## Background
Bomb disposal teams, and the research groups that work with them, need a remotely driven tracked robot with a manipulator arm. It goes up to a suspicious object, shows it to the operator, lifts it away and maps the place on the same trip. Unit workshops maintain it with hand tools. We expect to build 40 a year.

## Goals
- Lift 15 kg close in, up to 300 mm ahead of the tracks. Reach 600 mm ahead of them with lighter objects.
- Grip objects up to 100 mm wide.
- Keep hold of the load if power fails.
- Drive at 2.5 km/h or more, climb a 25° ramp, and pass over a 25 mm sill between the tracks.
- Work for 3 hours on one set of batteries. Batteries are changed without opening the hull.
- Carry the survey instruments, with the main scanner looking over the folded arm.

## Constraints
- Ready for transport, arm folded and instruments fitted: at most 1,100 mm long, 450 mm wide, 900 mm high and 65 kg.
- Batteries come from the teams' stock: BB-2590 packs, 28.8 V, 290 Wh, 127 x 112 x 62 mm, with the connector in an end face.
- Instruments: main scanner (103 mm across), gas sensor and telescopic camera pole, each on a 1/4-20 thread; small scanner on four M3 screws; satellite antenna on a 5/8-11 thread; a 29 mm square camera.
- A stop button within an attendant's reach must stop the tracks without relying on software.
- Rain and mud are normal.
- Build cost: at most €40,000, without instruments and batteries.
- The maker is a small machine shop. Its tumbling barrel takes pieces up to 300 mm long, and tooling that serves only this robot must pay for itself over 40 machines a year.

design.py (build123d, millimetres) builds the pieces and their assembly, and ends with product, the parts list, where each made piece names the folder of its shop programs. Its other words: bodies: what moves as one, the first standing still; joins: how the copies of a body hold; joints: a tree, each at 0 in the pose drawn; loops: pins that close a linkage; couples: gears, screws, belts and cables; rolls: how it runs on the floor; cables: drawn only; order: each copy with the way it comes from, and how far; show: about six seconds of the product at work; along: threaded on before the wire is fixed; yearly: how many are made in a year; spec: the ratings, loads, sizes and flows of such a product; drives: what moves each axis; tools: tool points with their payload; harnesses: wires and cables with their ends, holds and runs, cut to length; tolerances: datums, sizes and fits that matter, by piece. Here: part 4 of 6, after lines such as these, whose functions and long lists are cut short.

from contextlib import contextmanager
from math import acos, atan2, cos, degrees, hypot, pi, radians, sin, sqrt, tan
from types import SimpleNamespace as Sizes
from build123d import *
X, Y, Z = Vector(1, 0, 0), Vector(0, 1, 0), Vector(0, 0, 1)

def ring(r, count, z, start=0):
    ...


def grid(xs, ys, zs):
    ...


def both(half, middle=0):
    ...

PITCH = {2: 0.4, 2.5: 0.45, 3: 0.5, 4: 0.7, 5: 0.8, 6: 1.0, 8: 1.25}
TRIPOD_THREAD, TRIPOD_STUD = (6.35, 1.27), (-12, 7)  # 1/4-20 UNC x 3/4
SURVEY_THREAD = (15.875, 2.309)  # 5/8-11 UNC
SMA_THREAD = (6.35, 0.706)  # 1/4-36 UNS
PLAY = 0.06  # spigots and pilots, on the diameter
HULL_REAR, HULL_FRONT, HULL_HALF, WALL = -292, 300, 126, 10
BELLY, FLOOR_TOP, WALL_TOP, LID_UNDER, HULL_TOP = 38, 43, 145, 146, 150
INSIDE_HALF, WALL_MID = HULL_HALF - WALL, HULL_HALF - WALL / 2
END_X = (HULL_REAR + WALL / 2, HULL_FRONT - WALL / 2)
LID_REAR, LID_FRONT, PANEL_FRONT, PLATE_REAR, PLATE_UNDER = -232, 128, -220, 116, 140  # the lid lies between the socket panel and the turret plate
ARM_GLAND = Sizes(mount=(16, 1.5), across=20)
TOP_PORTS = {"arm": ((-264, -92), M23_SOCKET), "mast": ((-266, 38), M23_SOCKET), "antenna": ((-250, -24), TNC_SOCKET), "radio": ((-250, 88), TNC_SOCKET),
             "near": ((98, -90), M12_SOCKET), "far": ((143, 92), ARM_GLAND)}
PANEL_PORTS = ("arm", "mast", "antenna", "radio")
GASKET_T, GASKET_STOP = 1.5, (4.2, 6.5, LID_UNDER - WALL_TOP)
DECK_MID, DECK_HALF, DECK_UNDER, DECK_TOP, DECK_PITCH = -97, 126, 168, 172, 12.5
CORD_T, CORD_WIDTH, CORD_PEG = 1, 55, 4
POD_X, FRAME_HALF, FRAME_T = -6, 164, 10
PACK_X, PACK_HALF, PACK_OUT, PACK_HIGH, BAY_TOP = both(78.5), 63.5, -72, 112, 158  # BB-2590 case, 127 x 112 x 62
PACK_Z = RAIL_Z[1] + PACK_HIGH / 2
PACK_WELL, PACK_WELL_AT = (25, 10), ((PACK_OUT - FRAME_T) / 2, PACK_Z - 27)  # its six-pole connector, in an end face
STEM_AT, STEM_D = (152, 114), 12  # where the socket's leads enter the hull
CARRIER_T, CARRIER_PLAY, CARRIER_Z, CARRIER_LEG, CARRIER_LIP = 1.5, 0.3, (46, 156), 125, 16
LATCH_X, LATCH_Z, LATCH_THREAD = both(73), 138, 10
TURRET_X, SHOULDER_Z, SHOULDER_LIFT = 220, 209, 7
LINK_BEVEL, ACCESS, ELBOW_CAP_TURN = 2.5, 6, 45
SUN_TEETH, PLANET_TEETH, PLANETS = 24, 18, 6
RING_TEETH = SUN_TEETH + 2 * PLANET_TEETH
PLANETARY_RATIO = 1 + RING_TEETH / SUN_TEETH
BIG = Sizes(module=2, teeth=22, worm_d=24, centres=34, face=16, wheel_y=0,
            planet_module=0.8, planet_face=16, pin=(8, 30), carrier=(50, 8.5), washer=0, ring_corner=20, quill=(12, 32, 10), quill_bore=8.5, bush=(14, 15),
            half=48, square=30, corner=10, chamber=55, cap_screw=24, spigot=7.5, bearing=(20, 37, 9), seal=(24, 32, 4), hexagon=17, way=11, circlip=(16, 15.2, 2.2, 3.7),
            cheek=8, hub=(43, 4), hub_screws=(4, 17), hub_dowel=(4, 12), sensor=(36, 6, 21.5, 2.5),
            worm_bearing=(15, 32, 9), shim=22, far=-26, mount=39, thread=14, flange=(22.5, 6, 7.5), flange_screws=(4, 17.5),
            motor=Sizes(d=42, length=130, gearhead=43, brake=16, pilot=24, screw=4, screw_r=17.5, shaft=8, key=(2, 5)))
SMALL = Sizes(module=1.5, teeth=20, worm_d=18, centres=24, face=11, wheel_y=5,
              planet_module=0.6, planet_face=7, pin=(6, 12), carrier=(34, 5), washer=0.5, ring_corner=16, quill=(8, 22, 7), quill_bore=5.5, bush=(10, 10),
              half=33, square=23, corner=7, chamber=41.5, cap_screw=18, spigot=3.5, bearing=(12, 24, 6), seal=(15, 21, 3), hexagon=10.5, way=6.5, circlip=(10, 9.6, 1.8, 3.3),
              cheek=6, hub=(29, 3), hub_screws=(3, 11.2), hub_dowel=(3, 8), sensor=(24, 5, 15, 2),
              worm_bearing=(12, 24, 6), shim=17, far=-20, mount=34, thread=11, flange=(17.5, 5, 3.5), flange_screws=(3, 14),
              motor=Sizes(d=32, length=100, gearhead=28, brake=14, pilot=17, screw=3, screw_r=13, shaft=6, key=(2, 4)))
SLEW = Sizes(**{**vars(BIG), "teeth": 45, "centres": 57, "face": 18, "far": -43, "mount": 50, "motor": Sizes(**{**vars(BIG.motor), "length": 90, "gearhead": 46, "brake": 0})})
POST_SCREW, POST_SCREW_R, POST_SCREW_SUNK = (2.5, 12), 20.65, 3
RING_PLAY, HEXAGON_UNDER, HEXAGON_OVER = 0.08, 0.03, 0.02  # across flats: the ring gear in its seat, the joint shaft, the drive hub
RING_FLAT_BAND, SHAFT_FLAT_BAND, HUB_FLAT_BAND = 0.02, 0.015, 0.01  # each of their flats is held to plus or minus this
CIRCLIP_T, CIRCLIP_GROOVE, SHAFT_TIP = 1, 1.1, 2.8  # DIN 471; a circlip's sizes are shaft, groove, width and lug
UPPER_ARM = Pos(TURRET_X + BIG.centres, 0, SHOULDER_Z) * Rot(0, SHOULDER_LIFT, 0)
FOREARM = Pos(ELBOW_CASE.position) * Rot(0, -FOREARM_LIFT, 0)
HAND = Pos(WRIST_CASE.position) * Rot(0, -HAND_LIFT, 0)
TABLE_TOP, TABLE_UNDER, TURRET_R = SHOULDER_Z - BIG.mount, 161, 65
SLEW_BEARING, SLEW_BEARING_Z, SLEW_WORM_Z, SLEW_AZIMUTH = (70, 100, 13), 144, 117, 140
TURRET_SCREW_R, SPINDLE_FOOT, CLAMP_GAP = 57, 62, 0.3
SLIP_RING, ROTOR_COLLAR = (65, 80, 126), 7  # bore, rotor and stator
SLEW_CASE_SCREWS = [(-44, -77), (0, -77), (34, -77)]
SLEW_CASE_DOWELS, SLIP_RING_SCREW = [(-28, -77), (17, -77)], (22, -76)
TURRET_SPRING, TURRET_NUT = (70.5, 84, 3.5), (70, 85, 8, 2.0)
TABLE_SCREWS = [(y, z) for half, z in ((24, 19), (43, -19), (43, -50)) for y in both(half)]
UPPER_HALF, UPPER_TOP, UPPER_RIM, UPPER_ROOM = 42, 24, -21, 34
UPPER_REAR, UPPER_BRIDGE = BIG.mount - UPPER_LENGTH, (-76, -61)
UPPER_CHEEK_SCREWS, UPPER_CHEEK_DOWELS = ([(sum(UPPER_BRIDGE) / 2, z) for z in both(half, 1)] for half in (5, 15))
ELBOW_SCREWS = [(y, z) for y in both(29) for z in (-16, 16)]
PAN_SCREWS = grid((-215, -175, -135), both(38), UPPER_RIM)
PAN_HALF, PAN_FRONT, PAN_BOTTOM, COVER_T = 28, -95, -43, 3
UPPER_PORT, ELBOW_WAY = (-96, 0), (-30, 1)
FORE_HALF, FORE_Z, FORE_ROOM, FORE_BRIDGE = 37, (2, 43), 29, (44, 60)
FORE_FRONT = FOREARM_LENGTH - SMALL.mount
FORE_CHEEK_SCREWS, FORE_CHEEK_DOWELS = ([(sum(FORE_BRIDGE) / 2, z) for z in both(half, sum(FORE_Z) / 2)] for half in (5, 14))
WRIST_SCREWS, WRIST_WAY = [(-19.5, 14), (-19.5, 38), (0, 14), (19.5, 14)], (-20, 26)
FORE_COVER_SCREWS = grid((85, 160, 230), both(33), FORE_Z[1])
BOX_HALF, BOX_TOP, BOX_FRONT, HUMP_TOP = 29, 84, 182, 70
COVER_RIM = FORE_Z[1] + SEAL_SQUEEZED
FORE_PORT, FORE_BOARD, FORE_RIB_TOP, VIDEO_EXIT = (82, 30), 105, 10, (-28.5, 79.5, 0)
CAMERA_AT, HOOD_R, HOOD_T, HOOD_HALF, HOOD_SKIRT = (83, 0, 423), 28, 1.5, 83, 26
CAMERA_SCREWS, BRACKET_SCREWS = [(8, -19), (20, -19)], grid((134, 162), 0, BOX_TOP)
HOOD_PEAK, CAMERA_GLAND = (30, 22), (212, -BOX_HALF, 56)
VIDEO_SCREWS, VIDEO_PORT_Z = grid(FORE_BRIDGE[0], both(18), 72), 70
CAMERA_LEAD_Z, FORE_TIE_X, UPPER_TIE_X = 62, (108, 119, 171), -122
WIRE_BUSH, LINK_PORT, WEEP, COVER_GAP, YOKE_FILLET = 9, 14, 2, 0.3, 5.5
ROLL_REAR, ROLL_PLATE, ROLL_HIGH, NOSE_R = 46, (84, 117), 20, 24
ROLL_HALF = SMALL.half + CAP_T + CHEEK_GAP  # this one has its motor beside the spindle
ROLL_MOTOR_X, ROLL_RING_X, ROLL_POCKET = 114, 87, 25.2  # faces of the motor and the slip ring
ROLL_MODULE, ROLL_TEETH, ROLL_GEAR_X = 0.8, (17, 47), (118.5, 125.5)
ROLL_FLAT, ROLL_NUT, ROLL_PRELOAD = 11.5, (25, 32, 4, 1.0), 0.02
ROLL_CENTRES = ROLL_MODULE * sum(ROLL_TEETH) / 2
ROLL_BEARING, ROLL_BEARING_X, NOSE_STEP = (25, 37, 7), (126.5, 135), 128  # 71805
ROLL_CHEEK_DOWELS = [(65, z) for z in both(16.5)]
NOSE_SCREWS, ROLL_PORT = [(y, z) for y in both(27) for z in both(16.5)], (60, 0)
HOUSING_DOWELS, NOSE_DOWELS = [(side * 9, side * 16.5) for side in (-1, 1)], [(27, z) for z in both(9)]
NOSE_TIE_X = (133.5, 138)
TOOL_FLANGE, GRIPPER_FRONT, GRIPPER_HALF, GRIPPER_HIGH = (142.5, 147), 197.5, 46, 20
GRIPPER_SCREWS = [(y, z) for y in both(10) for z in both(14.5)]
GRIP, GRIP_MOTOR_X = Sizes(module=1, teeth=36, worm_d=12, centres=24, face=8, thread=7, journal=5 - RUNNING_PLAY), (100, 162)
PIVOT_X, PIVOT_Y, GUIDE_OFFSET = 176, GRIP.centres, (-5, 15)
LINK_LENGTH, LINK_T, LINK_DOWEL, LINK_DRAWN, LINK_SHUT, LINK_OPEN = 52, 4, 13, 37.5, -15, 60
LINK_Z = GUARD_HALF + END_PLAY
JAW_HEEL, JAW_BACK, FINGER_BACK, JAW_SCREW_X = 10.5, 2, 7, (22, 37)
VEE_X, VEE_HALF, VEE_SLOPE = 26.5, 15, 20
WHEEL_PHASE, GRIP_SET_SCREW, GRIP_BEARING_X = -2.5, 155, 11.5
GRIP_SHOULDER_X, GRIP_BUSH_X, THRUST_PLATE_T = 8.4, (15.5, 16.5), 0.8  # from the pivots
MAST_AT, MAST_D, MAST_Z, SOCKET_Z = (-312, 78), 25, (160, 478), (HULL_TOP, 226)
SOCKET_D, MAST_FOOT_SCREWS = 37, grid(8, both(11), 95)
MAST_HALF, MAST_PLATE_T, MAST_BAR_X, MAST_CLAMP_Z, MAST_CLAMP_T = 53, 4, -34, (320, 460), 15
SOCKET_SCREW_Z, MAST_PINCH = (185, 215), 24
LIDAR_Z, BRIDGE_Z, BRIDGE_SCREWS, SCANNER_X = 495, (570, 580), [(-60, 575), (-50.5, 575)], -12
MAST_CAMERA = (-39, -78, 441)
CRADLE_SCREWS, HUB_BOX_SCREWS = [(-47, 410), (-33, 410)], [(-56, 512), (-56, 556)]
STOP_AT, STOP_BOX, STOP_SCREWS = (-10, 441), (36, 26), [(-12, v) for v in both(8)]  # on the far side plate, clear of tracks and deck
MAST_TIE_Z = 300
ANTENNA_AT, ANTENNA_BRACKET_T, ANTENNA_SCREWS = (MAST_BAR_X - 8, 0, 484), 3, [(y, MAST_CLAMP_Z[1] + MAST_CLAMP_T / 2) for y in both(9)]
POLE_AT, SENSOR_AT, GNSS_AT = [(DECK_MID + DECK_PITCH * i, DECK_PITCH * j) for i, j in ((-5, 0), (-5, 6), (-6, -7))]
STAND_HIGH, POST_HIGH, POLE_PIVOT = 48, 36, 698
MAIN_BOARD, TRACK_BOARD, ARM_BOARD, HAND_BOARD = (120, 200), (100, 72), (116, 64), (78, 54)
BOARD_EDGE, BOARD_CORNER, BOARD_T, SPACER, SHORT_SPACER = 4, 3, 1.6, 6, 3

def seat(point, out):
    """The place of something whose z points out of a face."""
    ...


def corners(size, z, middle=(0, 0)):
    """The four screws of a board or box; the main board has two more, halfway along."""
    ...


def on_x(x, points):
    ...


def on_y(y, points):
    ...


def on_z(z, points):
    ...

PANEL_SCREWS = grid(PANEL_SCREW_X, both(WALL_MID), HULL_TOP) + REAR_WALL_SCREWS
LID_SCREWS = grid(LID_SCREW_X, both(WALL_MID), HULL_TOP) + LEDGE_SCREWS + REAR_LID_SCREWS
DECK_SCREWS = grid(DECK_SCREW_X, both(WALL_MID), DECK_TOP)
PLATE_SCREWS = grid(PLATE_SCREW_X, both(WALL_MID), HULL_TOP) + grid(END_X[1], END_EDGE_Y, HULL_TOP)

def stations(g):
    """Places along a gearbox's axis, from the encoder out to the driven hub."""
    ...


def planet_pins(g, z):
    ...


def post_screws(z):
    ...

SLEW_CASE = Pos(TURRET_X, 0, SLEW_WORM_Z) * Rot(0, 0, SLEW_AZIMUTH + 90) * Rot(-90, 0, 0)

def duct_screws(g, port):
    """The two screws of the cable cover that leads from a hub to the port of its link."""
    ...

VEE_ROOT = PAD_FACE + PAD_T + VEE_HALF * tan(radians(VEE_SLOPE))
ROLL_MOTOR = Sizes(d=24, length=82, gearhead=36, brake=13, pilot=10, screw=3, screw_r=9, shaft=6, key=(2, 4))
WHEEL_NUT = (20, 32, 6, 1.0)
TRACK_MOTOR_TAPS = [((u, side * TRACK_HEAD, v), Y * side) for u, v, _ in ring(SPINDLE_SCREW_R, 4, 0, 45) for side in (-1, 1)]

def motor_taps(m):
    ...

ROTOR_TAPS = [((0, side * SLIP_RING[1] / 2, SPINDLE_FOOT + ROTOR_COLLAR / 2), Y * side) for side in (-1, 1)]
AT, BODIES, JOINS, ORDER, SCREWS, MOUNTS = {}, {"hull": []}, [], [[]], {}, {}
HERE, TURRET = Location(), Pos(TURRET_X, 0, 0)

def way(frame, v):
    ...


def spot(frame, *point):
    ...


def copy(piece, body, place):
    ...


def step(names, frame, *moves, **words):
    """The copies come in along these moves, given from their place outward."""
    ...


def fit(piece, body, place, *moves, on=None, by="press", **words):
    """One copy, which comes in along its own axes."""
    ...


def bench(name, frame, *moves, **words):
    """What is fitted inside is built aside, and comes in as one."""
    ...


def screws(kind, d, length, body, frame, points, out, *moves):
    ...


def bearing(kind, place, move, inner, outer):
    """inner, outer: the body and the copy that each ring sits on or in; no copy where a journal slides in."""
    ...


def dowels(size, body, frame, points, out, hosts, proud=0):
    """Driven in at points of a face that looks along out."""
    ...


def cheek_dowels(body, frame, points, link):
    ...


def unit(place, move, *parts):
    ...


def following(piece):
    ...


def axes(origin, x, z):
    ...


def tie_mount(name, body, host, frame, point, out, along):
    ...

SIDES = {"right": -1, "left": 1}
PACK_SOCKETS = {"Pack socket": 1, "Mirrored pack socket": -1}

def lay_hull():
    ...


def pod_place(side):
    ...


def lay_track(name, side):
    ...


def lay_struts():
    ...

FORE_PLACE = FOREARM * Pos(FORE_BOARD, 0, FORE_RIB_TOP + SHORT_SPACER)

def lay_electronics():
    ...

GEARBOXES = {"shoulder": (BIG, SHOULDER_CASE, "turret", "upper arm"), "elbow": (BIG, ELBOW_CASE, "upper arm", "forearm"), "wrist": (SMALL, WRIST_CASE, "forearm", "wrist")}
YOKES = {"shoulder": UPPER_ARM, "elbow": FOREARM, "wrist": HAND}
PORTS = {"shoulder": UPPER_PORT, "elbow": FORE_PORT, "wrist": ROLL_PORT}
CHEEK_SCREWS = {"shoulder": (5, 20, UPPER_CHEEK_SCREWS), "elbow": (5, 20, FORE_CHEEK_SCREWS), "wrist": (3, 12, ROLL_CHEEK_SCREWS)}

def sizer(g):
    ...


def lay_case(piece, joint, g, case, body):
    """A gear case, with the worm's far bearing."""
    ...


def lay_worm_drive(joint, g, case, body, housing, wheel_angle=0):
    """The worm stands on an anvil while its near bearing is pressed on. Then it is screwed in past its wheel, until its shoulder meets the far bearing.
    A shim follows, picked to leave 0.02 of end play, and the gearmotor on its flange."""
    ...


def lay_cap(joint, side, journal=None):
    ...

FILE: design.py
def lay_gearbox(joint):
    """The encoder's chamber stays open for the wiring."""
    g, case, body, moved = GEARBOXES[joint]
    at, sized = stations(g), sizer(g)
    along = lambda y, side=1: case * axes((0, y, 0), -Z, Y * side)
    housing, shaft = lay_case(f"{joint.capitalize()} case", joint, g, case, body), following(sized("Joint shaft"))
    bearing(sized("Quill bearing"), along(at.inner - g.quill[2]), Z * 90, (moved, None), (body, housing))
    ring_angle, carrier, sun = ELBOW_CAP_TURN * (joint == "elbow"), YOKES[joint] * axes((0, 0, 0), X, Y), f"{joint} sun"
    fixed = along(0) * Rot(0, 0, ring_angle)
    pins = [(fixed.inverse() * carrier * Pos(p)).position for p in planet_pins(g, at.planets)]
    orbit = [degrees(atan2(p.Y, p.X)) for p in pins]
    sun_angle = ring_angle + 180 / SUN_TEETH + PLANETARY_RATIO * orbit[0]
    turning = along(0) * Rot(0, 0, sun_angle)
    with bench(f"{joint} gears", case, Y * 100):
        fit(sized("Joint shaft"), moved, carrier, Z * 30)
        dowels(g.pin, moved, carrier, planet_pins(g, at.back - g.pin[1]), -Z, [shaft, following("Carrier plate")] if g is BIG else [shaft])
        if g is BIG:  # the ring gear is shut in between the carrier's rim and the plate
            fit("Ring gear", body, fixed, -Z * 70)
        for k, (pin, angle) in enumerate(zip(pins, orbit), 1):
            fit(sized("Planet"), f"{joint} planet {k}", fixed * Pos(pin) * Rot(0, 0, angle * (1 - RING_TEETH / PLANET_TEETH)), -Z * 70)
        with bench(sun, turning, -Z * 70):
            pinion = fit(sized("Sun gear"), sun, turning, Z * 30)
            fit(sized("Sun bush"), sun, turning, -Z * 30, on=pinion)
        if g is BIG:
            fit("Carrier plate", moved, carrier, -Z * 70)
            screws("Screw", *POST_SCREW, moved, carrier, post_screws(at.back - POST_SCREW_SUNK), Z, Z * 50)
        else:
            fit("Wrist planet washer", body, fixed, -Z * 70)
        fit(sized("Worm wheel"), sun, turning * Pos(0, 0, g.wheel_y), -Z * 70, on=pinion, by="glue")  # splined, and kept on by retaining compound
    if g is SMALL:
        fit("Wrist ring gear", body, fixed, Z * 70)
    fit(sized("Encoder magnet"), moved, along(at.wall - 1, -1), Z * 40, on=shaft, by="glue")
    fit(sized("Encoder"), body, along(at.wall, -1), Z * 40)
    screws("Screw", g.sensor[3], 6, body, case, grid(0, at.wall - 2.5, both(g.sensor[2])), -Y, -Y * 40)
    lay_cap(joint, 1, shaft)
    lay_worm_drive(joint, g, case, body, housing, sun_angle)


def lay_cheek(joint, side):
    """The far cheek carries the drive hub; the near one carries the idle hub, and follows the near cap."""
    (g, _, _, body), yoke, (*screw, points), (x, z) = GEARBOXES[joint], YOKES[joint], CHEEK_SCREWS[joint], PORTS[joint]
    at, hub, place = stations(g), sizer(g)("Drive hub" if side > 0 else "Idle hub"), yoke * axes((0, 0, 0), X, Y * side)
    if side < 0:
        lay_cap(joint, side)
    with bench(f"{joint} {'far' if side > 0 else 'near'} cheek", place, Z * 40):
        cheek = fit(f"{joint.capitalize()} cheek", body, yoke * Pos(0, side * (at.cheek + g.cheek / 2), 0), Z * 30)
        boss = fit(hub, body, place, Z * 40)
        screws("Button", g.hub_screws[0], 12 if g is BIG else 8, body, place, ring(g.hub_screws[1], 6, at.top, 30), Z)
        if side > 0:
            dowels(g.hub_dowel, body, place, ring(g.hub_screws[1], 3, at.top), Z, [cheek, boss])
            tie_mount(joint, body, cheek, yoke, (0.48 * x, at.hub, 0.48 * z), Y, (x, 0, z))
            if g is SMALL:
                fit("Long wire bush", body, yoke * seat((x, at.hub, z), Y), Z * 20, on=cheek)
    screws("Button", *screw, body, yoke, on_y(side * at.hub, points), Y * side)
    if side > 0:
        fit(sizer(g)("Circlip"), body, place * Pos(0, 0, at.top), Z * 20)


def lay_turret():
    centre = Pos(TURRET_X, 0, 0)
    lay_gearbox("shoulder")
    spindle = fit("Turret spindle", "turret", centre, -Z * 140)
    screws("Countersunk", 5, 16, "turret", centre, [(BIG.centres + z, y, TABLE_UNDER) for y, z in TABLE_SCREWS], -Z, -Z * 130)
    fit("Turret ring", "hull", centre, -Z * 130)
    bearing("Turret bearing", centre * Pos(0, 0, SLEW_BEARING_Z), -Z * 130, ("turret", spindle), ("hull", "Turret plate-1"))
    fit("Turret plate", "hull", HERE, -Z * 130)
    screws("Countersunk", 6, 20, "hull", centre, ring(TURRET_SCREW_R, 6, PLATE_UNDER), -Z, -Z * 120)
    fit("Turret wheel", "turret", SLEW_CASE * axes((0, 0, 0), -Z, -Y), -Z * 110)
    under = centre * seat((0, 0, SLEW_WORM_Z - SLEW.face / 2), -Z)
    fit("Turret clutch spring", "turret", under, Z * 80)
    nut = under * Pos(0, 0, TURRET_SPRING[2])
    fit("Turret nut", "turret", nut, Z * 80)
    for side in SIDES.values():
        screws("Set screw", 4, 6, "turret", nut, [(0, side * (TURRET_NUT[0] / 2 + 6), TURRET_NUT[2] / 2)], Y * side)
    with bench("turret worm drive", SLEW_CASE, -Z * 40, Y * 100):
        lay_worm_drive("turret", SLEW, SLEW_CASE, "hull", lay_case("Turret worm case", "turret", SLEW, SLEW_CASE, "hull"))
    screws("Countersunk", 5, 55, "hull", SLEW_CASE, on_y(SLEW.flange[0], SLEW_CASE_SCREWS), Y, Y * 110)
    dowels((4, 16), "hull", SLEW_CASE, on_y(SLEW_WORM_Z - HULL_TOP, SLEW_CASE_DOWELS), -Y, ["Turret plate-1", "Turret worm case-1"])
    rings = centre * Rot(0, 0, SLEW_AZIMUTH + 90)
    unit(rings, -Z * 60, ("Turret slip ring", "hull"), ("Turret slip ring rotor", "turret"))
    for (_, _, z), out in ROTOR_TAPS:
        screws("Set screw", 4, 6, "turret", rings, [Z * z + out * ((SLIP_RING[0] - PLAY) / 2 + 6)], out)
    screws("Screw", 4, 8, "hull", SLEW_CASE, on_y(SLEW.flange[0] + 2, [SLIP_RING_SCREW]), Y, Y * 60)


def lay_upper_arm():
    body = "upper arm"
    link = fit("Upper arm", body, UPPER_ARM, Z * 30)
    cheek_dowels(body, UPPER_ARM, UPPER_CHEEK_DOWELS, link)
    fit("Grommet", body, UPPER_ARM * seat((UPPER_REAR + 8, *ELBOW_WAY), X), Z * 10, on=link)
    fit("Upper arm grommet", body, UPPER_ARM * seat(*on_y(UPPER_HALF, [UPPER_PORT]), Y), Z * 20, on=link)
    tie_mount("upper wall", body, link, UPPER_ARM, (-185, -UPPER_ROOM, 2), Y, X)
    tie_mount("upper port", body, link, UPPER_ARM, (-104, 4, UPPER_TOP - 3), -Z, Y)
    with bench("elbow gearbox", UPPER_ARM, -X * 140):
        lay_gearbox("elbow")
    screws("Screw", 5, 16, body, UPPER_ARM, on_x(UPPER_REAR + 8, ELBOW_SCREWS), X, X * 24, -Z * 80)
    for point in on_x(UPPER_BRIDGE[1], ELBOW_SCREWS):
        fit("Blanking plug", body, UPPER_ARM * seat(point, X), Z * 20, on=link)


def lay_forearm():
    body = "forearm"
    link = fit("Forearm", body, FOREARM, Z * 30)
    cheek_dowels(body, FOREARM, FORE_CHEEK_DOWELS, link)
    fit("Grommet", body, FOREARM * seat((FORE_FRONT - 8, *WRIST_WAY), -X), Z * 10, on=link)
    fit("Forearm grommet", body, FOREARM * seat(*on_y(FORE_HALF, [FORE_PORT]), Y), Z * 20, on=link)
    tie_mount("forearm", body, link, FOREARM, (190, -FORE_ROOM, WRIST_WAY[1]), Y, X)
    with bench("wrist gearbox", FOREARM, X * 110):
        lay_gearbox("wrist")
    screws("Screw", 4, 16, body, FOREARM, on_x(FORE_FRONT - 8, WRIST_SCREWS), -X, -X * 125, Z * 70)
    for point in on_x(FORE_BRIDGE[0], WRIST_SCREWS):
        fit("Blanking plug", body, FOREARM * seat(point, -X), Z * 20, on=link)
    step([copy("Short spacer", body, FORE_PLACE * Pos(p)) for p in corners(HAND_BOARD, -SHORT_SPACER)], FOREARM, Z * 70)
    fit("Hand driver", body, FORE_PLACE, Z * 70)
    screws("Screw", 3, 12, body, FORE_PLACE, corners(HAND_BOARD, BOARD_T), Z, Z * 70)


ROLL_AXIS = HAND * Plane.YZ.location
ROLL_DRIVE = ROLL_AXIS * Pos(-ROLL_CENTRES, 0, 0)


def lay_wrist():
    nose = fit("Roll nose", "wrist", HAND, X * 30)
    for x, out in zip(ROLL_BEARING_X, (-1, 1)):
        if out > 0:
            fit("Roll spacer", "hand", ROLL_AXIS, Z * 40)
        bearing("Roll bearing", ROLL_AXIS * Pos(0, 0, x), Z * out * 40, ("hand", "Roll spindle-1"), ("wrist", nose))
    spindle = fit("Roll spindle", "hand", ROLL_AXIS, Z * 70)
    fit("Roll gear", "hand", ROLL_AXIS, -Z * 40)
    fit("Roll nut", "hand", ROLL_AXIS * seat((0, 0, ROLL_GEAR_X[0]), -Z), Z * 40)
    with bench("roll drive", HAND, -X * 60):
        plate = fit("Roll plate", "wrist", HAND, X * 30)
        for face, points, out in zip(ROLL_PLATE, (HOUSING_DOWELS, NOSE_DOWELS), (-X, X)):
            dowels((3, 8), "wrist", HAND, on_x(face, points), out, [plate], proud=3.5)
        _, output = unit(ROLL_DRIVE * axes((0, 0, ROLL_MOTOR_X), X, -Z), Z * 60, ("Roll gearmotor", "wrist"), ("Roll gearmotor output", "roll pinion"))
        screws("Countersunk", ROLL_MOTOR.screw, 8, "wrist", HAND, grid(ROLL_PLATE[1], -ROLL_CENTRES, both(ROLL_MOTOR.screw_r)), X)
        fit("Roll pinion", "roll pinion", ROLL_DRIVE, Z * 30, on=output, by="glue")  # keyed, and kept on by retaining compound
        _, rotor = unit(ROLL_AXIS, -Z * 70, ("Roll slip ring", "wrist"), ("Roll slip ring rotor", "hand"))
        JOINS.append([rotor, spindle, "glue"])
    housing = fit("Roll housing", "wrist", HAND, -X * 70)
    for side in SIDES.values():
        dowels((3, 8), "wrist", HAND, on_y(side * ROLL_HALF, ROLL_CHEEK_DOWELS), Y * side, [housing], proud=3.5)
    screws("Screw", 3, 50, "wrist", HAND, on_x(NOSE_STEP, NOSE_SCREWS), X, X * 80)


def link_place(side, offset=(0, 0)):
    return HAND * Pos(PIVOT_X + offset[0], side * (PIVOT_Y + offset[1]), 0) * Rot(0, 0, side * LINK_DRAWN)


def lay_gripper():
    body, worm_at = fit("Gripper body", "hand", HAND, X * 30), ROLL_AXIS * Pos(0, 0, PIVOT_X)
    fit("Grip bush", "hand", worm_at, Z * 30, on=body)
    with bench("grip drive", HAND, -X * 70):
        unit(ROLL_AXIS, Z * 30, ("Grip gearmotor", "hand"), ("Grip gearmotor output", "grip worm"))
        fit("Grip worm", "grip worm", worm_at, Z * 30)
        screws("Set screw", 3, 3, "grip worm", worm_at, [(0, 4.5, -10.3)], Y)
        unit(worm_at * Pos(0, 0, GRIP_SHOULDER_X), Z * 30, ("Grip thrust plate", "grip worm"), ("Grip thrust cage", "hand"))
    fit("Washer M3", "grip worm", worm_at * Pos(0, 0, GRIP_BUSH_X[1] + 0.1), Z * 30)
    screws("Button", 3, 6, "grip worm", worm_at, [(0, 0, GRIP_BUSH_X[1] + 0.6)], Z)
    screws("Set screw", 6, 10, "hand", HAND, [(GRIP_SET_SCREW, 0, 19.49)], Z)
    layers = both(LINK_Z + LINK_T / 2)
    for name, side in SIDES.items():
        crank, guide, finger = (f"{name} {part}" for part in ("crank", "guide", "finger"))
        drive, follow = link_place(side), link_place(side, GUIDE_OFFSET)
        jaw = drive * Pos(LINK_LENGTH, 0, 0) * Rot(0, 0, -side * LINK_DRAWN) * Rot(90 - 90 * side, 0, 0)
        with bench(finger, HAND, Y * side * 70):
            lower = [fit("Finger link", part, place * Pos(0, 0, layers[0]), Z * 30) for part, place in ((crank, drive), (guide, follow))]
            fit("Wheel guard", "hand", HAND * Pos(PIVOT_X, side * PIVOT_Y, 0) * Rot(90 - 90 * side, 0, 0), Z * side * 30)
            step([wheel := copy("Finger wheel", crank, drive * Rot(0, 0, -WHEEL_PHASE))], HAND, -Y * side * 50)
            fit("Finger", finger, jaw, Z * side * 30)
            vee = fit("Jaw", finger, jaw, -Y * 30)
            screws("Button", 3, 10, finger, jaw, grid(JAW_SCREW_X, FINGER_BACK, 0), Y)
            for turn in (0, 180):
                fit("Finger pad", finger, jaw * Pos(VEE_X, VEE_ROOT, 0) * Rot(0, turn, 0) * Rot(0, 0, -VEE_SLOPE), X * 2 - Y * 5, -Y * 5, on=vee, by="glue")
            upper = [fit("Finger link", part, place * Pos(0, 0, layers[1]), Z * 30) for part, place in ((crank, drive), (guide, follow))]
            for part, place, x, hosts in ((crank, drive, LINK_DOWEL, [lower[0], upper[0], wheel]), (crank, drive, LINK_LENGTH, [lower[0], upper[0]]), (guide, follow, LINK_LENGTH, [lower[1], upper[1]])):
                fit("Dowel 4x18", part, place * Pos(x, 0, -9), Z * 30, on=hosts)
        fit("Dowel 4x40", "hand", drive * Pos(0, 0, -GRIPPER_HIGH), Z * 50, on=body)
        for out in (-1, 1):
            fit("Dowel 4x14", "hand", follow * seat((0, 0, out * (LINK_Z + 0.2)), Z * out), Z * 30, on=body)


def lay_arm():
    lay_turret()
    with bench("upper arm", HERE, Z * 120):
        lay_upper_arm()
        with bench("forearm", FOREARM, Z * 100):
            lay_forearm()
        lay_cheek("elbow", 1)
        fit("Shaft grommet", "forearm", FOREARM * seat((0, stations(BIG).tip, 0), Y), Z * 20, on="Joint shaft-2")
        with bench("wrist", HAND, X * 60):
            lay_wrist()
            with bench("gripper", HAND, X * 70):
                lay_gripper()
            screws("Screw", 4, 40, "hand", HAND, on_x(TOOL_FLANGE[1] + 35.5, GRIPPER_SCREWS), X, X * 140)
        lay_cheek("wrist", 1)
    lay_cheek("shoulder", 1)
    fit("Shoulder grommet", "upper arm", UPPER_ARM * seat((0, stations(BIG).tip, 0), Y), Z * 20, on="Joint shaft-1")
    fit("Motor pan", "upper arm", UPPER_ARM, -Z * 20, -Y * 100)
    screws("Button", 3, 8, "upper arm", UPPER_ARM, on_z(UPPER_RIM - COVER_T, PAN_SCREWS), -Z, -Z * 40)
    for joint, (g, _, _, body) in GEARBOXES.items():
        lay_cheek(joint, -1)
        fit(f"{joint.capitalize()} cable cover", body, YOKES[joint], Y * 90)
        screws("Button", 3, 8, body, YOKES[joint], on_y(stations(g).hub + 3, duct_screws(g, PORTS[joint])), Y, Y * 90)
    fit("Video grommet", "forearm", FOREARM * seat(VIDEO_EXIT, -X), Z * 20, on="Elbow cable cover-1")
    fit("Cover gasket", "forearm", FOREARM, Z * 60)
    fit("Collar gasket", "forearm", FOREARM, -X * 3, Z * 60, on="Wrist case-1", by="glue")
    with bench("forearm cover", FOREARM, Z * 60):
        fit("Forearm cover", "forearm", FOREARM, Z * 30)
        fit("Camera gland", "forearm", FOREARM * axes(CAMERA_GLAND, -X, -Y), Z * 30)
        for name, x in (("camera rear", 100), ("camera front", 150)):
            tie_mount(name, "forearm", "Forearm cover-1", FOREARM, (x, -BOX_HALF, CAMERA_LEAD_Z), -Y, X)
        fit("Wire bush", "forearm", FOREARM * axes((FORE_BRIDGE[0] + 6, 0, VIDEO_PORT_Z), -Z, X), Z * 10, X * 50, on="Forearm cover-1")
        fit("Video unit", "forearm", FOREARM, -X * 30)
        screws("Screw", 3, 20, "forearm", FOREARM, [(29, y, z) for _, y, z in VIDEO_SCREWS], -X, -X * 50)
        fit("Camera bracket", "forearm", FOREARM, Z * 30)
        screws("Screw", 4, 10, "forearm", FOREARM, on_z(BOX_TOP + 4.5, BRACKET_SCREWS), Z, Z * 70)
        fit("Arm camera", "forearm", Pos(CAMERA_AT), Z * 40)
        fit("Camera hood", "forearm", Pos(CAMERA_AT), Z * 70)
        for side in SIDES.values():
            screws("Button", 4, 12, "forearm", Pos(CAMERA_AT), on_y(side * (HOOD_R + HOOD_T), CAMERA_SCREWS), Y * side, Y * side * 50)
    screws("Button", 3, 10, "forearm", FOREARM, on_z(COVER_RIM + COVER_T, FORE_COVER_SCREWS), Z, Z * 15)


def lay_ties():
    for piece, body, host, places in (("Forearm tie", "forearm", "Forearm", [FOREARM * Pos(x, 0, 0) for x in FORE_TIE_X]),
                                      ("Upper arm tie", "upper arm", "Upper arm", [UPPER_ARM * Pos(UPPER_TIE_X, 0, 0)]),
                                      ("Nose tie", "wrist", "Roll nose", [ROLL_AXIS * Pos(0, 0, x) * Rot(0, 0, 65) for x in NOSE_TIE_X]),
                                      ("Mast tie", "hull", "Mast tube", [MAST * Pos(0, 0, MAST_TIE_Z) * Rot(0, 0, 90)])):
        for place in places:
            ORDER[-1].append({"put": [name := copy(piece, body, place)], "in_place": "tied"})
            JOINS.append([name, f"{host}-1", "tie"])


MAST = Pos(*MAST_AT, 0)
STOP = MAST * axes((STOP_AT[0], MAST_HALF + MAST_PLATE_T, STOP_AT[1]), X, Y)
ANTENNA = MAST * axes(ANTENNA_AT, Y, -X)

SOCKETS = {name: Pos(*at, HULL_TOP) for name, (at, _) in TOP_PORTS.items()}
PLUG_TURN = {"arm": -25, "mast": 0, "antenna": 180, "radio": 0, "near": 0}
PLUGS = {"arm": ("Arm socket", "Elbow plug"), "mast": ("Panel socket", "Mast plug"), "antenna": ("Antenna socket", "Antenna plug"), "radio": ("Antenna socket", "Radio plug"),
         "near": ("Sensor socket", "Angled plug")}
IN_PORT = {}


def lay_deck():
    tie_mount("deck", "hull", fit("Deck", "hull", HERE, Z * 30), HERE, (-12, -WALL_MID + 0.5, DECK_TOP), Z, X)
    for at in (POLE_AT, SENSOR_AT):
        fit("Deck stand", "hull", Pos(*at, DECK_TOP), Z * 70)
        fit("Tripod stud", "hull", Pos(*at, DECK_TOP + STAND_HIGH), Z * 30)
        screws("Button", 4, 10, "hull", Pos(*at, DECK_UNDER), grid(0, both(DECK_PITCH), 0), -Z)
    gnss = Pos(*GNSS_AT, DECK_TOP)
    step([copy("Antenna post", "hull", gnss * Pos(p)) for p in ring(2 * DECK_PITCH, 4, 0)], HERE, Z * 70)
    screws("Button", 4, 10, "hull", gnss, ring(2 * DECK_PITCH, 4, DECK_UNDER - DECK_TOP), -Z)
    fit("Antenna plate", "hull", gnss * Pos(0, 0, POST_HIGH), Z * 40)
    screws("Countersunk", 4, 12, "hull", gnss, ring(2 * DECK_PITCH, 4, POST_HIGH + 5), Z, Z * 40)


def lay_mast():
    tube = fit("Mast tube", "hull", MAST, Z * 30)
    for z, out in zip(MAST_CLAMP_Z, (-180, 40)):
        fit("Mast clamp", "hull", MAST * Pos(0, 0, z), Z * out, on=tube, by="clamp")
    low, high = (z + MAST_CLAMP_T / 2 for z in MAST_CLAMP_Z)
    screws("Screw", 5, 16, "hull", MAST, [(MAST_PINCH, -8, low)], -Y)
    fit("Clamp knob", "hull", MAST * seat((MAST_PINCH, -8, high), -Y), Z * 70)
    fit("Lidar post", "hull", MAST, Z * 40, on=tube, by="glue")
    fit("Tripod stud", "hull", MAST * Pos(0, 0, LIDAR_Z), Z * 30)
    unit(MAST * Pos(0, 0, LIDAR_Z), Z * 30, ("Lidar base", "hull"), ("Lidar window", "hull"), ("Lidar cap", "hull"))
    outer = MAST_HALF + MAST_PLATE_T
    for side in SIDES.values():
        fit("Mast plate", "hull", MAST * Pos(0, side * (MAST_HALF + MAST_PLATE_T / 2), 0), Y * side * 30)
        screws("Button", 4, 12, "hull", MAST, grid(MAST_BAR_X, side * outer, (low, high)), Y * side)
    with bench("scanner", HERE, Z * 40):
        fit("Scanner bridge", "hull", MAST, Z * 30)
        fit("Scanner", "hull", MAST * Pos(SCANNER_X, 0, BRIDGE_Z[1]), Z * 30)
        screws("Countersunk", 3, 16, "hull", MAST, grid(both(16, SCANNER_X), both(16), BRIDGE_Z[0]), -Z)
    for side in SIDES.values():
        screws("Button", 4, 12, "hull", MAST, on_y(side * outer, BRIDGE_SCREWS), Y * side)
    unit(STOP, Z * 30, ("Stop box", "hull"), ("Stop button", "hull"))
    screws("Button", 4, 10, "hull", STOP, on_z(-MAST_PLATE_T, STOP_SCREWS), -Z)
    fit("Sensor hub", "hull", MAST, -X * 40)
    screws("Button", 4, 10, "hull", MAST, on_y(outer, HUB_BOX_SCREWS), Y)
    with bench("radio antenna", HERE, -X * 60):
        fit("Antenna bracket", "hull", MAST, Z * 30)
        for piece, out in (("Antenna jack", -Z), ("Antenna nut", Z), ("Stub antenna", Z)):
            fit(piece, "hull", ANTENNA, out * 30)
    screws("Button", 3, 10, "hull", MAST, on_x(ANTENNA_AT[0], ANTENNA_SCREWS), -X)
    with bench("mast camera", HERE, -Y * 40):
        fit("Camera cradle", "hull", MAST, Z * 30)
        fit("Mast camera", "hull", MAST * Pos(MAST_CAMERA), Z * 30)
        screws("Screw", 3, 10, "hull", MAST * Pos(MAST_CAMERA), grid(both(10), 0, -19.5), -Z, -Z * 40)
        fit("Camera lens", "hull", MAST * Pos(MAST_CAMERA) * seat((35, 0, 0), X), Z * 30)
    screws("Button", 4, 16, "hull", MAST, on_y(-outer - 5, CRADLE_SCREWS), -Y, -Y * 60)
    step([copy("Nut M4", "hull", MAST * seat(p, Y)) for p in on_y(-MAST_HALF, CRADLE_SCREWS)], HERE, Y * 15, -X * 90)


def lay_robot():
    lay_hull()
    lay_struts()
    for name, side in SIDES.items():
        lay_track(name, side)
    lay_electronics()
    with bench("arm", HERE, Z * 170):
        lay_arm()
    screws("Button", 5, 20, "hull", HERE, PLATE_SCREWS, Z, Z * 60)
    IN_PORT["far"] = fit("Arm gland", "hull", SOCKETS["far"], Z * 30)
    for name, x, y, along in (("near", 165, -104, X), ("nose", END_X[1], 0, Y), ("far", 245, 76, (2, -1, 0))):
        tie_mount(name, "hull", "Turret plate-1", HERE, (x, y, HULL_TOP), Z, along)
    with bench("socket panel", HERE, Z * 60):
        fit("Socket panel", "hull", HERE, Z * 30)
        IN_PORT.update({name: fit(PLUGS[name][0], "hull", SOCKETS[name], Z * 30) for name in PANEL_PORTS})
    screws("Button", 4, 12, "hull", HERE, PANEL_SCREWS, Z, Z * 60)
    fit("Lid gasket", "hull", HERE, Z * 20, -X * 600)
    step([copy("Gasket stop", "hull", Pos(p)) for p in on_z(WALL_TOP, LID_SCREWS + DECK_SCREWS)], HERE, Z * 20)
    with bench("lid", HERE, Z * 16, -X * 200, Z * 12, -X * 500):  # it slides under the stowed arm; its one lead is plugged in at 200 back
        tie_mount("lid", "hull", fit("Lid", "hull", HERE, Z * 30), HERE, (100, -56, HULL_TOP), Z, X)
        IN_PORT["near"] = fit(PLUGS["near"][0], "hull", SOCKETS["near"], Z * 30)
    screws("Button", 4, 12, "hull", HERE, LID_SCREWS, Z, Z * 60)
    step([copy("Deck rail", "hull", Pos(0, y, 0)) for y in both(WALL_MID)], HERE, Z * 320)
    with bench("deck", HERE, Z * 3, -X * 110, Z * 320):
        lay_deck()
    screws("Button", 4, 35, "hull", HERE, DECK_SCREWS, Z, Z * 60)
    for name, (_, piece) in PLUGS.items():
        fit(piece, "hull", SOCKETS[name] * Rot(0, 0, PLUG_TURN[name]), Z * 14)
    fit("GNSS antenna", "hull", Pos(*GNSS_AT, DECK_TOP + POST_HIGH + 5), Z * 40)
    unit(Pos(*SENSOR_AT, DECK_TOP + STAND_HIGH), Z * 40, ("Sensor base", "hull"), ("Sensor cap", "hull"))
    with bench("pole", HERE, Z * 260):
        fit("Camera pole", "hull", Pos(*POLE_AT, 0), Z * 30)
        fit("Pole camera", "hull", Pos(*POLE_AT, POLE_PIVOT), Z * 30)
        fit("Thumb screw", "hull", Pos(*POLE_AT, POLE_PIVOT) * seat((0, 7.9, 0), Y), Z * 50)
    fit("Mast socket", "hull", MAST, Z * 100)
    screws("Screw", 8, 20, "hull", MAST, [(0, 0, MAST_Z[0])], Z, Z * 100)
    with bench("mast", HERE, Z * 100):
        lay_mast()
    screws("Set screw", 6, 6, "hull", MAST, grid(0, -SOCKET_D / 2, SOCKET_SCREW_Z), -Y)
    for side in SIDES.values():
        pod = pod_place(side)
        for x, hand in zip(PACK_X, (-1, 1)):
            step([copy("Battery pack", "hull", pod * Pos(x, PACK_WELL_AT[0], PACK_Z) * Rot(0, 0, 90 - 90 * hand))], pod, -X * hand * PACK_WELL[1], -Y * 90)
            with bench(following("Pack carrier").lower(), pod, -Y * 90):
                fit("Pack pad", "hull", pod * Pos(x, 0, 0), Y * 80, on=fit("Pack carrier", "hull", pod * Pos(x, 0, 0), Z * 30), by="glue")
        step([copy("Pack latch", "hull", pod * seat((x + u, -FRAME_T - CARRIER_T, LATCH_Z), -Y)) for x in PACK_X for u in LATCH_X], pod, -Y * 90)
    lay_ties()


lay_robot()


# ---------------------------------------------------------------- pieces

AL, HARD_AL, SHEET_AL = "aluminium 6061-T6", "aluminium 7075-T6", "aluminium 5052-H32"
STEEL, STAINLESS, BRONZE, ACETAL = "alloy steel 42CrMo4", "stainless steel 303", "phosphor bronze", "acetal (POM)"  # the steel is bought quenched and tempered, yield 750 MPa
BLACK, DARK, BRIGHT = "#1d1e21 anodised", "#303133 anodised", "aluminium"

MADE = [
    (HARD_AL, BLACK, "Hull side, Hull rear, Hull front, Hull floor, Side frame, Gusset, Turret plate, Strut, Shoulder cheek, Elbow cheek, Wrist cheek, Finger link, Finger, Turret spindle, "
                     "Deck, Deck stand, Jaw"),
    (AL, BLACK, "Lid, Socket panel, Belly cap, Antenna bracket, Jack block, Wheel hub, Turret ring, Turret worm case, Shoulder case, Elbow case, Wrist case, Bearing cap, Wrist bearing cap, Upper arm, Motor pan, Forearm, "
                "Forearm cover, Camera bracket, Roll housing, Roll plate, Roll nose, Gripper body, Mast foot, Mast socket, Mast clamp, Mast plate, Scanner bridge, Camera cradle, Antenna plate"),
    (AL, DARK, "Front disc, Rear disc"),
    (AL, BRIGHT, "Lower rail, Deck rail, Cross tube, Tube plug, Tube cap, Centre cap, Mast tube, Lidar post, Antenna post, Wheel spacer"),
    (SHEET_AL, BLACK, "Camera hood"),
    (SHEET_AL, DARK, "Pack carrier"),
    (STEEL, "blackened steel", "Drive spindle, Idler spindle, Drive shaft, Drive flange, Joint shaft, Carrier plate, Wrist joint shaft, Drive hub, Idle hub, Wrist drive hub, Wrist idle hub, Roll spindle, "
                               "Motor flange, Wrist motor flange, Turret nut, Roll nut, Roll spacer"),
    ("case-hardening steel 16MnCr5", "steel", "Sun gear, Planet, Wrist sun gear, Wrist planet"),
    ("spring steel", "steel", "Wrist planet washer, Bearing retainer, Wrist bearing retainer"),
    (STEEL, "steel", "Worm, Turret worm, Wrist worm, Grip worm, Roll gear, Roll pinion, Ring gear, Wrist ring gear"),
    (STAINLESS, "stainless steel", "Pack latch"),
    (BRONZE, "bronze", "Roller sleeve, Grip bush"),
    (ACETAL, "black plastic", "Sprocket, Roller"),
    ("HDPE", "#e6e2d2 plastic", "Wear strip, Top slider"),
    ("PA12", "black plastic", "Shoulder cable cover, Elbow cable cover, Wrist cable cover, Wheel guard"),
    ("rubber NR", "#2b2b2c rubber", "Track, Finger pad"),
    ("rubber EPDM", "black rubber", "Cover gasket, Collar gasket"),
    ("foam", "black foam", "Lid gasket, Pack pad"),
    ("FR4", "green", "Main board, Track driver, Arm driver, Hand driver"),
]
PIECES = {name: {"folder": name.lower().replace(" ", "_"), "material": material, "finish": finish} for material, finish, names in MADE for name in names.split(", ")}


def thread(d, pitch, point, out, length, male=False):
    return {"male": male, "d": d, "pitch": pitch, "from": list(point), "to": list(Vector(point) - out * length)}


def tapped(d, points, out, length):
    return [thread(d, PITCH[d], p, out, length) for p in points]


def buy(piece, what, grams=None, finish=None, threads=None, **words):
    given = {"grams": grams, "finish": finish, "threads": threads}
    PIECES[piece] = {"bought": what, **{k: v for k, v in given.items() if v}, **words}


PIECES["Pack latch"]["threads"] = [thread(5, 0.8, (0, 0, -1.2), Z, LATCH_THREAD - 1.2, True)]
PIECES["Side frame"]["threads"] = tapped(5, [(x + u, -FRAME_T, LATCH_Z) for x in PACK_X for u in LATCH_X], -Y, FRAME_T)
for joint, (d, _, thick, pitch), top in (("Turret", TURRET_NUT, SLEW_WORM_Z - SLEW.face / 2 - TURRET_SPRING[2]), ("Roll", ROLL_NUT, ROLL_GEAR_X[0])):
    PIECES[f"{joint} nut"]["threads"] = [thread(d, pitch, (0, 0, thick), Z, thick)]
    PIECES[f"{joint} spindle"]["threads"] = [thread(d, pitch, (0, 0, top), Z, thick, True)]

for piece, (kind, d, length) in SCREWS.items():
    standard = {"Screw": "ISO4762", "Button": "ISO7380", "Countersunk": "ISO10642", "Set screw": "ISO4026"}[kind]
    buy(piece, f"{standard} M{d}x{length}", finish="stainless steel")
PIECES["Screw M{}x{}".format(*POST_SCREW)]["finish"] = "blackened steel"  # the carrier plates' screws are class 12.9, tightened to 1.2 N m in thread-locking compound
for piece, what in {"Nut M4": "ISO4032 M4", "Nut M5": "ISO4032 M5", "Nut M6": "ISO7040 M6", "Nut M12": "ISO4035 M12x1.5",
                    **{f"Dowel 4x{length}": f"ISO2338 4x{length}" for length in (14, 16, 18, 40)}, "Washer M3": "ISO7089 M3", "Washer M6": "ISO7089 M6"}.items():
    buy(piece, what, finish="stainless steel")
for size in ("3x8", "4x12", "8x24"):
    buy(f"Dowel {size}", f"ISO2338 {size}", finish="blackened steel")
for d, length in (BIG.pin, SMALL.pin):
    buy(f"Dowel {d}x{length}", f"dowel pin ISO 8734 A, {d} m6 x {length}, through-hardened to 58 HRC and ground", None, "steel", material="bearing steel 100Cr6")
buy("Tripod stud", "stainless set screw 1/4-20 x 3/4", 4, "stainless steel", [thread(*TRIPOD_THREAD, (0, 0, TRIPOD_STUD[1]), Z, TRIPOD_STUD[1] - TRIPOD_STUD[0], True)])
for part, grams in (("plate", 0.6), ("cage", 1.3)):
    buy(f"Grip thrust {part}", "needle thrust bearing AX 5 13 with plate CP 5 13", grams, "steel")
buy("Track cord", f"endless woven aramid belt {CORD_WIDTH} x {CORD_T}", 90, "#2b2b2c plastic")
for piece, what, grams in (("Wheel", "ball bearing 6004-2RS, 20 x 42 x 12", 69), ("Roll", "sealed 40-degree angular-contact ball bearing 71805, 25 x 37 x 7", 21),
                           ("Wrist quill", "ball bearing 608-2RS, 8 x 22 x 7", 12), ("Quill", "ball bearing 6201-2RS, 12 x 32 x 10", 36),
                           ("Wrist joint", "ball bearing 6901-2RS, 12 x 24 x 6", 12), ("Joint", "ball bearing 6904-2RS, 20 x 37 x 9", 36),
                           ("Worm", "40-degree angular-contact ball bearing 7002 B, 15 x 32 x 9", 30),
                           ("Wrist worm", "40-degree angular-contact ball bearing 7901 B, 12 x 24 x 6", 12),
                           ("Turret", "sealed crossed-roller bearing RB7013, 70 x 100 x 13", 351)):
    buy(f"{piece} bearing inner ring", what, grams / 3, "steel")
    buy(f"{piece} bearing outer ring", what, 2 * grams / 3, "steel")
buy("Lock nut M20", "self-locking slotted shaft nut M{0}x{3:g}, {1} x {2}".format(*WHEEL_NUT), 19, "steel", [thread(WHEEL_NUT[0], WHEEL_NUT[3], (0, 0, WHEEL_NUT[2]), Z, WHEEL_NUT[2])])
BRAKED = ", with spring-applied brake"
for joint, m, rating, grams in (("Turret", SLEW.motor, "60 W, 61:1, 3.4 N m", 560), ("Shoulder", BIG.motor, "150 W, 40:1, 5.8 N m" + BRAKED, 950), ("Elbow", BIG.motor, "150 W, 35:1, 5.1 N m" + BRAKED, 950),
                                ("Wrist", SMALL.motor, "60 W, 36:1, 2 N m" + BRAKED, 400), ("Roll", ROLL_MOTOR, "15 W, 326:1, 2.7 N m" + BRAKED, 190)):
    what = f"brushed DC motor {m.d} mm with gearhead, 24 V {rating}"
    buy(f"{joint} gearmotor", what, grams, "steel", tapped(m.screw, motor_taps(m), -Z, 2.5 * m.screw))
    buy(f"{joint} gearmotor output", what, round(m.shaft ** 2 / 5.6), "steel")
GRIP_MOTOR = "brushed DC motor 19 mm with gearhead, 24 V 16 W, 130:1, 1.1 N m"
TRACK_MOTOR = "brushed DC motor with right-angle gearhead and hollow output, 24 V 200 W, 40:1, 13.6 N m, with spring-applied brake and 512-count encoder"
# The two brakes' supply leads share one circuit, and so do the two encoders'
TURRET_RINGS = "two-platter through-bore slip ring 65 x 126, built to order, 6 circuits of 10 A and 16 of 1 A, with screened signal leads and absolute angle sensor"
ROLL_RINGS = "capsule slip ring 16 mm, 2 circuits of 2 A, with absolute angle sensor"
LIDAR, SENSOR = "16-beam lidar 103 x 72, 12 V 8 W", "gas sensor head 38 mm, 12 V 1 W"
buy("Grip gearmotor", GRIP_MOTOR, 90, "steel")
buy("Grip gearmotor output", GRIP_MOTOR, 3, "steel")
buy("Track gearmotor", TRACK_MOTOR, 2400, "steel", [thread(5, 0.8, point, out, 12) for point, out in TRACK_MOTOR_TAPS])
buy("Track gearmotor output", TRACK_MOTOR, 110, "steel")
buy("Turret slip ring", TURRET_RINGS, 380, "black plastic")
buy("Turret slip ring rotor", TURRET_RINGS, 160, BRIGHT, [thread(4, PITCH[4], point, out, 7.5) for point, out in ROTOR_TAPS])
buy("Roll slip ring", ROLL_RINGS, 8, "black plastic", [thread(12, 1.0, (0, 0, ROLL_RING_X), Z, 3, True)])
buy("Roll slip ring rotor", ROLL_RINGS, 2, "black plastic")
for piece, g, seating, grams in (("Worm wheel", BIG, "splined bore", 160), ("Wrist worm wheel", SMALL, "splined bore", 50), ("Turret wheel", SLEW, "hub bored 70", 520),
                                 ("Finger wheel", GRIP, "reamed for pivot and dowel", 62)):
    buy(piece, f"throated worm wheel of aluminium bronze CuAl10Fe5Ni5, module {g.module}, {g.teeth} teeth, for {g.centres} mm centres, {seating}", grams, "bronze")
for prefix, g in (("", BIG), ("wrist ", SMALL)):
    named, encoder = lambda piece: (prefix + piece).capitalize(), f"absolute magnetic ring encoder, bore {g.quill[0]}, 5 V, PWM output"
    buy(named("encoder"), encoder, g.sensor[0] / 3, "black plastic")
    buy(named("encoder magnet"), encoder, None, "steel", material="stainless steel 430")
    buy(named("joint seal"), f"lip seal {g.seal[0]} x {g.seal[1]} x {g.seal[2]}", 1, "black rubber", material="rubber NBR")
    buy(named("circlip"), f"circlip DIN 471, {g.circlip[0]} x {CIRCLIP_T}", None, "blackened steel", material="spring steel", flexible=True)
    buy(named("sun bush"), f"wrapped PTFE-lined bush ISO 3547, {g.quill[0]} x {g.bush[0]} x {g.bush[1]}", None, "bronze", material=BRONZE)
    buy(named("worm shim"), f"shim ring DIN 988, {g.shim} x {g.worm_bearing[1]}, picked from 0.1 to 1", None, "steel", material="spring steel")
# The disc spring is drawn flat, as its nut all but presses it
buy("Turret clutch spring", "disc spring {1} x {0} x {2}, to order, 12 kN".format(*TURRET_SPRING), None, "blackened steel", material="spring steel")
buy("Wheel seal", "lip seal 25 x 42 x 7", 10, "black rubber", material="rubber NBR")
buy("Blanking plug", f"blanking plug for a {ACCESS} mm hole", None, "black rubber", material="rubber EPDM")
buy("Tie mount", "adhesive cable tie mount 10 x 10", None, "black plastic", material="PA6")
buy("Wire bush", f"snap bush for a {WIRE_BUSH} mm hole", None, "black plastic", material="PA6")
buy("Long wire bush", f"long snap bush for a {WIRE_BUSH} mm hole", None, "black plastic", material="PA6")
buy("Forearm tie", "cable tie 4.8 x 360", None, "black plastic", material="PA6", flexible=True)
buy("Upper arm tie", "cable tie 4.8 x 300", None, "black plastic", material="PA6", flexible=True)
buy("Nose tie", "cable tie 2.5 x 200", None, "#8d8f90 plastic", material="PA6", flexible=True)
buy("Mast tie", "cable tie 2.5 x 100", None, "#ece2c0 plastic", material="PA6", flexible=True)
GROMMETS = {"Grommet": (BIG.way, 3.5), "Shaft grommet": (BIG.quill_bore, 4), "Shoulder grommet": (BIG.quill_bore, 5), "Video grommet": (BIG.quill_bore, 3),
            "Upper arm grommet": (LINK_PORT, 5), "Forearm grommet": (LINK_PORT, 3)}
for piece, (hole, bundle) in GROMMETS.items():
    buy(piece, f"split cable grommet, hole {hole}, bore {bundle}", None, "black rubber", material="rubber EPDM")
buy("Camera gland", "angled cable gland M8", 8, "stainless steel", [thread(8, 1.0, (0, 0, 0), Z, 4, True)])
buy("Gasket stop", "stainless spacer washer {} x {} x {}".format(*GASKET_STOP), None, "stainless steel", material="stainless steel 304")
for piece, high in (("Spacer", SPACER), ("Short spacer", SHORT_SPACER)):
    buy(piece, f"nylon spacer 3.2 x 6 x {high}", None, "white plastic", material="PA6")
buy("Battery pack", "lithium-ion battery BB-2590, 28.8 V 290 Wh, with protection circuit and thermistor", 1400, "#2c2c2b plastic")
for piece, hand in PACK_SOCKETS.items():
    buy(piece, f"BB-2590 mating connector SC-C-179492 in a {'right' if hand > 0 else 'left'}-angle moulding with sealed M12 stem, sections in series, 20 A, with leads", 35, "black plastic",
        [thread(STEM_D, 1.5, (hand * STEM_AT[0], WALL + 7, STEM_AT[1]), Y, 12, True)])
ARM_POLES, MAST_POLES = "hybrid, 10 poles: 2 of 30 A, 2 of 7 A, and two pairs with their screens", "12 signal poles"
for port, what, grams in (("arm", f"M23 panel socket, {ARM_POLES}", 50), ("mast", f"M23 panel socket, {MAST_POLES}", 45), ("near", "M12 panel socket, 3 poles", 20), ("antenna", "TNC panel socket, 50 ohm", 15)):
    kind = TOP_PORTS[port][1]
    buy(PLUGS[port][0], f"sealed {what}, with leads", grams, "stainless steel", [thread(*kind.mount, (0, 0, 0), Z, 10, True), thread(*kind.coupling, (0, 0, 12), Z, 9, True)])
for port, what, grams, finish in (("arm", f"M23 plug with right-angle boot, {ARM_POLES}", 110, "#33352f paint"), ("mast", f"M23 plug with straight boot, {MAST_POLES}", 90, "#3c3d3c paint"),
                                  ("near", "M12 plug, angled, metal", 30, "stainless steel"), ("antenna", "TNC plug, angled", 20, "stainless steel"), ("radio", "TNC plug, straight", 18, "stainless steel")):
    buy(PLUGS[port][1], f"sealed {what}", grams, finish, [thread(*TOP_PORTS[port][1].coupling, (0, 0, 3.5), -Z, 8.5)])
buy("Arm gland", "angled cable gland M16", 40, "stainless steel", [thread(*ARM_GLAND.mount, (0, 0, 0), Z, 10, True)])
STOP_UNIT = "latching 40 mm emergency stop button in a sealed box, two normally closed contacts, 30 V 3 A, with lead"
buy("Stop box", STOP_UNIT, 45, "#d9b310 plastic", tapped(4, on_z(0, STOP_SCREWS), -Z, 8))
buy("Stop button", STOP_UNIT, 15, "red plastic")
buy("Power switch", "sealed latching push-button switch M16, 48 V 5 A", 15, "black plastic", [thread(16, 1.0, (0, 0, 0), Z, 8, True)])
buy("Brake resistor", "flat braking resistor in an aluminium case, 4.7 ohm, for 150 W on a heat sink, with leads", 70, BRIGHT)
buy("Computer", "fanless computer with Ethernet switch and GNSS receiver, 12 V 25 W", 700, "black paint")
buy("Radio", "COFDM IP radio module with Ethernet, serial and video inputs, 12 V 10 W", 250, BRIGHT)
buy("Arm camera", "sealed zoom camera with lamps, 12 V 5 W", 380, "black paint", [t for side in (-1, 1) for t in tapped(4, on_y(side * 22, CAMERA_SCREWS), Y * side, 8)])
buy("Video unit", "sealed video encoder with accessory outlet and camera control over the video pair, wide input 18 to 60 V, 3 W", 110, BLACK)
buy("Lidar base", LIDAR, 330, "#c9cbcd paint", [thread(*TRIPOD_THREAD, (0, 0, 0), -Z, 9)])
buy("Lidar window", LIDAR, 350, "#101a12 plastic")
buy("Lidar cap", LIDAR, 150, "#c9cbcd paint")
buy("Scanner", "finned scanning lidar 56 mm, 12 V 8 W", 260, "#696c70 paint", tapped(3, grid(both(16), both(16), 0), -Z, 8))
buy("Mast camera", "machine-vision camera 29 x 29, C-mount, 12 V 3 W", 90, "#9a9b9d paint", tapped(3, grid(both(10), 0, -14.5), -Z, 7) + [thread(25.4, 0.794, (35, 0, 0), X, 5)])
buy("Camera lens", "C-mount lens 8 mm", 90, "black paint", [thread(25.4, 0.794, (0, 0, 0), Z, 4, True)])
buy("Sensor hub", "sensor interface box with Ethernet switch and through terminals for the stop button, 12 V 2 W", 70, "black plastic", tapped(4, on_y(MAST_HALF, HUB_BOX_SCREWS), Y, 8))
buy("Antenna jack", "right-angle SMA bulkhead jack for RG316, 50 ohm", 7, "brass", [thread(*SMA_THREAD, (0, 0, 8), Z, 8, True)])
buy("Antenna nut", "SMA bulkhead nut 1/4-36", 0.5, "brass", [thread(*SMA_THREAD, (0, 0, 2), Z, 2)])
buy("Stub antenna", "stub antenna, SMA", 12, "#3c3d3c plastic", [thread(*SMA_THREAD, (0, 0, 3), -Z, 5)])
buy("Clamp knob", "star knob with stud M5x16", 14, "black plastic", [thread(5, 0.8, (0, 0, 0), Z, 16, True)])
buy("Thumb screw", "action camera thumb screw M5", 9, "black plastic", [thread(5, 0.8, (0, 0, 0), Z, 16, True)])
buy("Camera pole", "telescopic camera pole with finger mount, 1/4-20", 190, "#232325 plastic", [thread(*TRIPOD_THREAD, (0, 0, DECK_TOP + STAND_HIGH), -Z, 9), thread(5, 0.8, (0, -7.9, POLE_PIVOT), -Y, 3)])
buy("Pole camera", "360-degree action camera with its own battery", 220, "#4a4e55 plastic")
buy("Sensor base", SENSOR, 40, "#d5dbe0 plastic", [thread(*TRIPOD_THREAD, (0, 0, 0), -Z, 9)])
buy("Sensor cap", SENSOR, 20, "#1f78c4 plastic")
buy("GNSS antenna", "GNSS antenna 92 mm, 5/8-11, with TNC lead", 190, "#f3f0e4 plastic", [thread(*SURVEY_THREAD, (0, 0, 0), -Z, 14)])


# ---------------------------------------------------------------- tolerances
# The flats of ring gears and hexagons carry the joints' torque both ways, so their play is backlash at the hand.
# They are held close enough to go together at the worst of their bands, with no more room than that takes.

def flats(across, count, z, start=0):
    return [[round(c, 3) for c in point] for point in ring(across / 2, count, z, start)]


def held(points, band):
    return {"general": "ISO 2768-mK", "features": [{"at": list(point), "place": band} for point in points]}


# Dowel holes are reamed through the first piece of each pair into the second, with the two screwed together; each pair is then marked as a set.
# The cheeks are reamed on their links at the bench, and come off again for the gearboxes to go in.
TOLERANCES = {"together": [["Drive flange", "Drive shaft"], ["Hull side", "Tube plug"], ["Turret plate", "Turret worm case"], ["Carrier plate", "Joint shaft"],
                           ["Shoulder cheek", "Upper arm"], ["Elbow cheek", "Forearm"], ["Wrist cheek", "Roll housing"]]}
for joint, (g, *_) in GEARBOXES.items():
    at, sized = stations(g), sizer(g)
    gear_middle = (at.planets + at.carrier) / 2
    TOLERANCES["together"].append([sized("Drive hub"), f"{joint.capitalize()} cheek"])
    TOLERANCES[f"{joint.capitalize()} case"] = held(on_y(gear_middle, flats(g.chamber, 4, 0, ELBOW_CAP_TURN * (joint == "elbow"))), RING_FLAT_BAND)
    TOLERANCES[sized("Ring gear")] = held(flats(g.chamber - RING_PLAY, 4, gear_middle), RING_FLAT_BAND)
    TOLERANCES[sized("Joint shaft")] = held(flats(g.hexagon - HEXAGON_UNDER, 6, at.cheek, 30), SHAFT_FLAT_BAND)
    TOLERANCES[sized("Drive hub")] = held(flats(g.hexagon + HEXAGON_OVER, 6, at.cheek, 30), HUB_FLAT_BAND)


# ---------------------------------------------------------------- motion

def hinge(name, on, moves, frame, axis, point=(0, 0, 0), **words):
    return {"name": name, "type": "hinge", "on": on, "moves": moves, "at": spot(frame, *point), "axis": way(frame, axis), **words}


def on_body(piece, body):
    return next(name for name in BODIES[body] if name.rpartition("-")[0] == piece)


GRIP_RANGE = [LINK_SHUT - LINK_DRAWN, LINK_OPEN - LINK_DRAWN]
# The stowed arm lies between the tracks, in front of the pole, with its hand over the shoulder. The controller frees the turret,
# and the whole ranges of elbow and wrist, only once the joint named has risen so far.
FREED = {"turret": {"shoulder": 10}, "elbow": {"shoulder": 90}, "wrist": {"elbow": 30}}
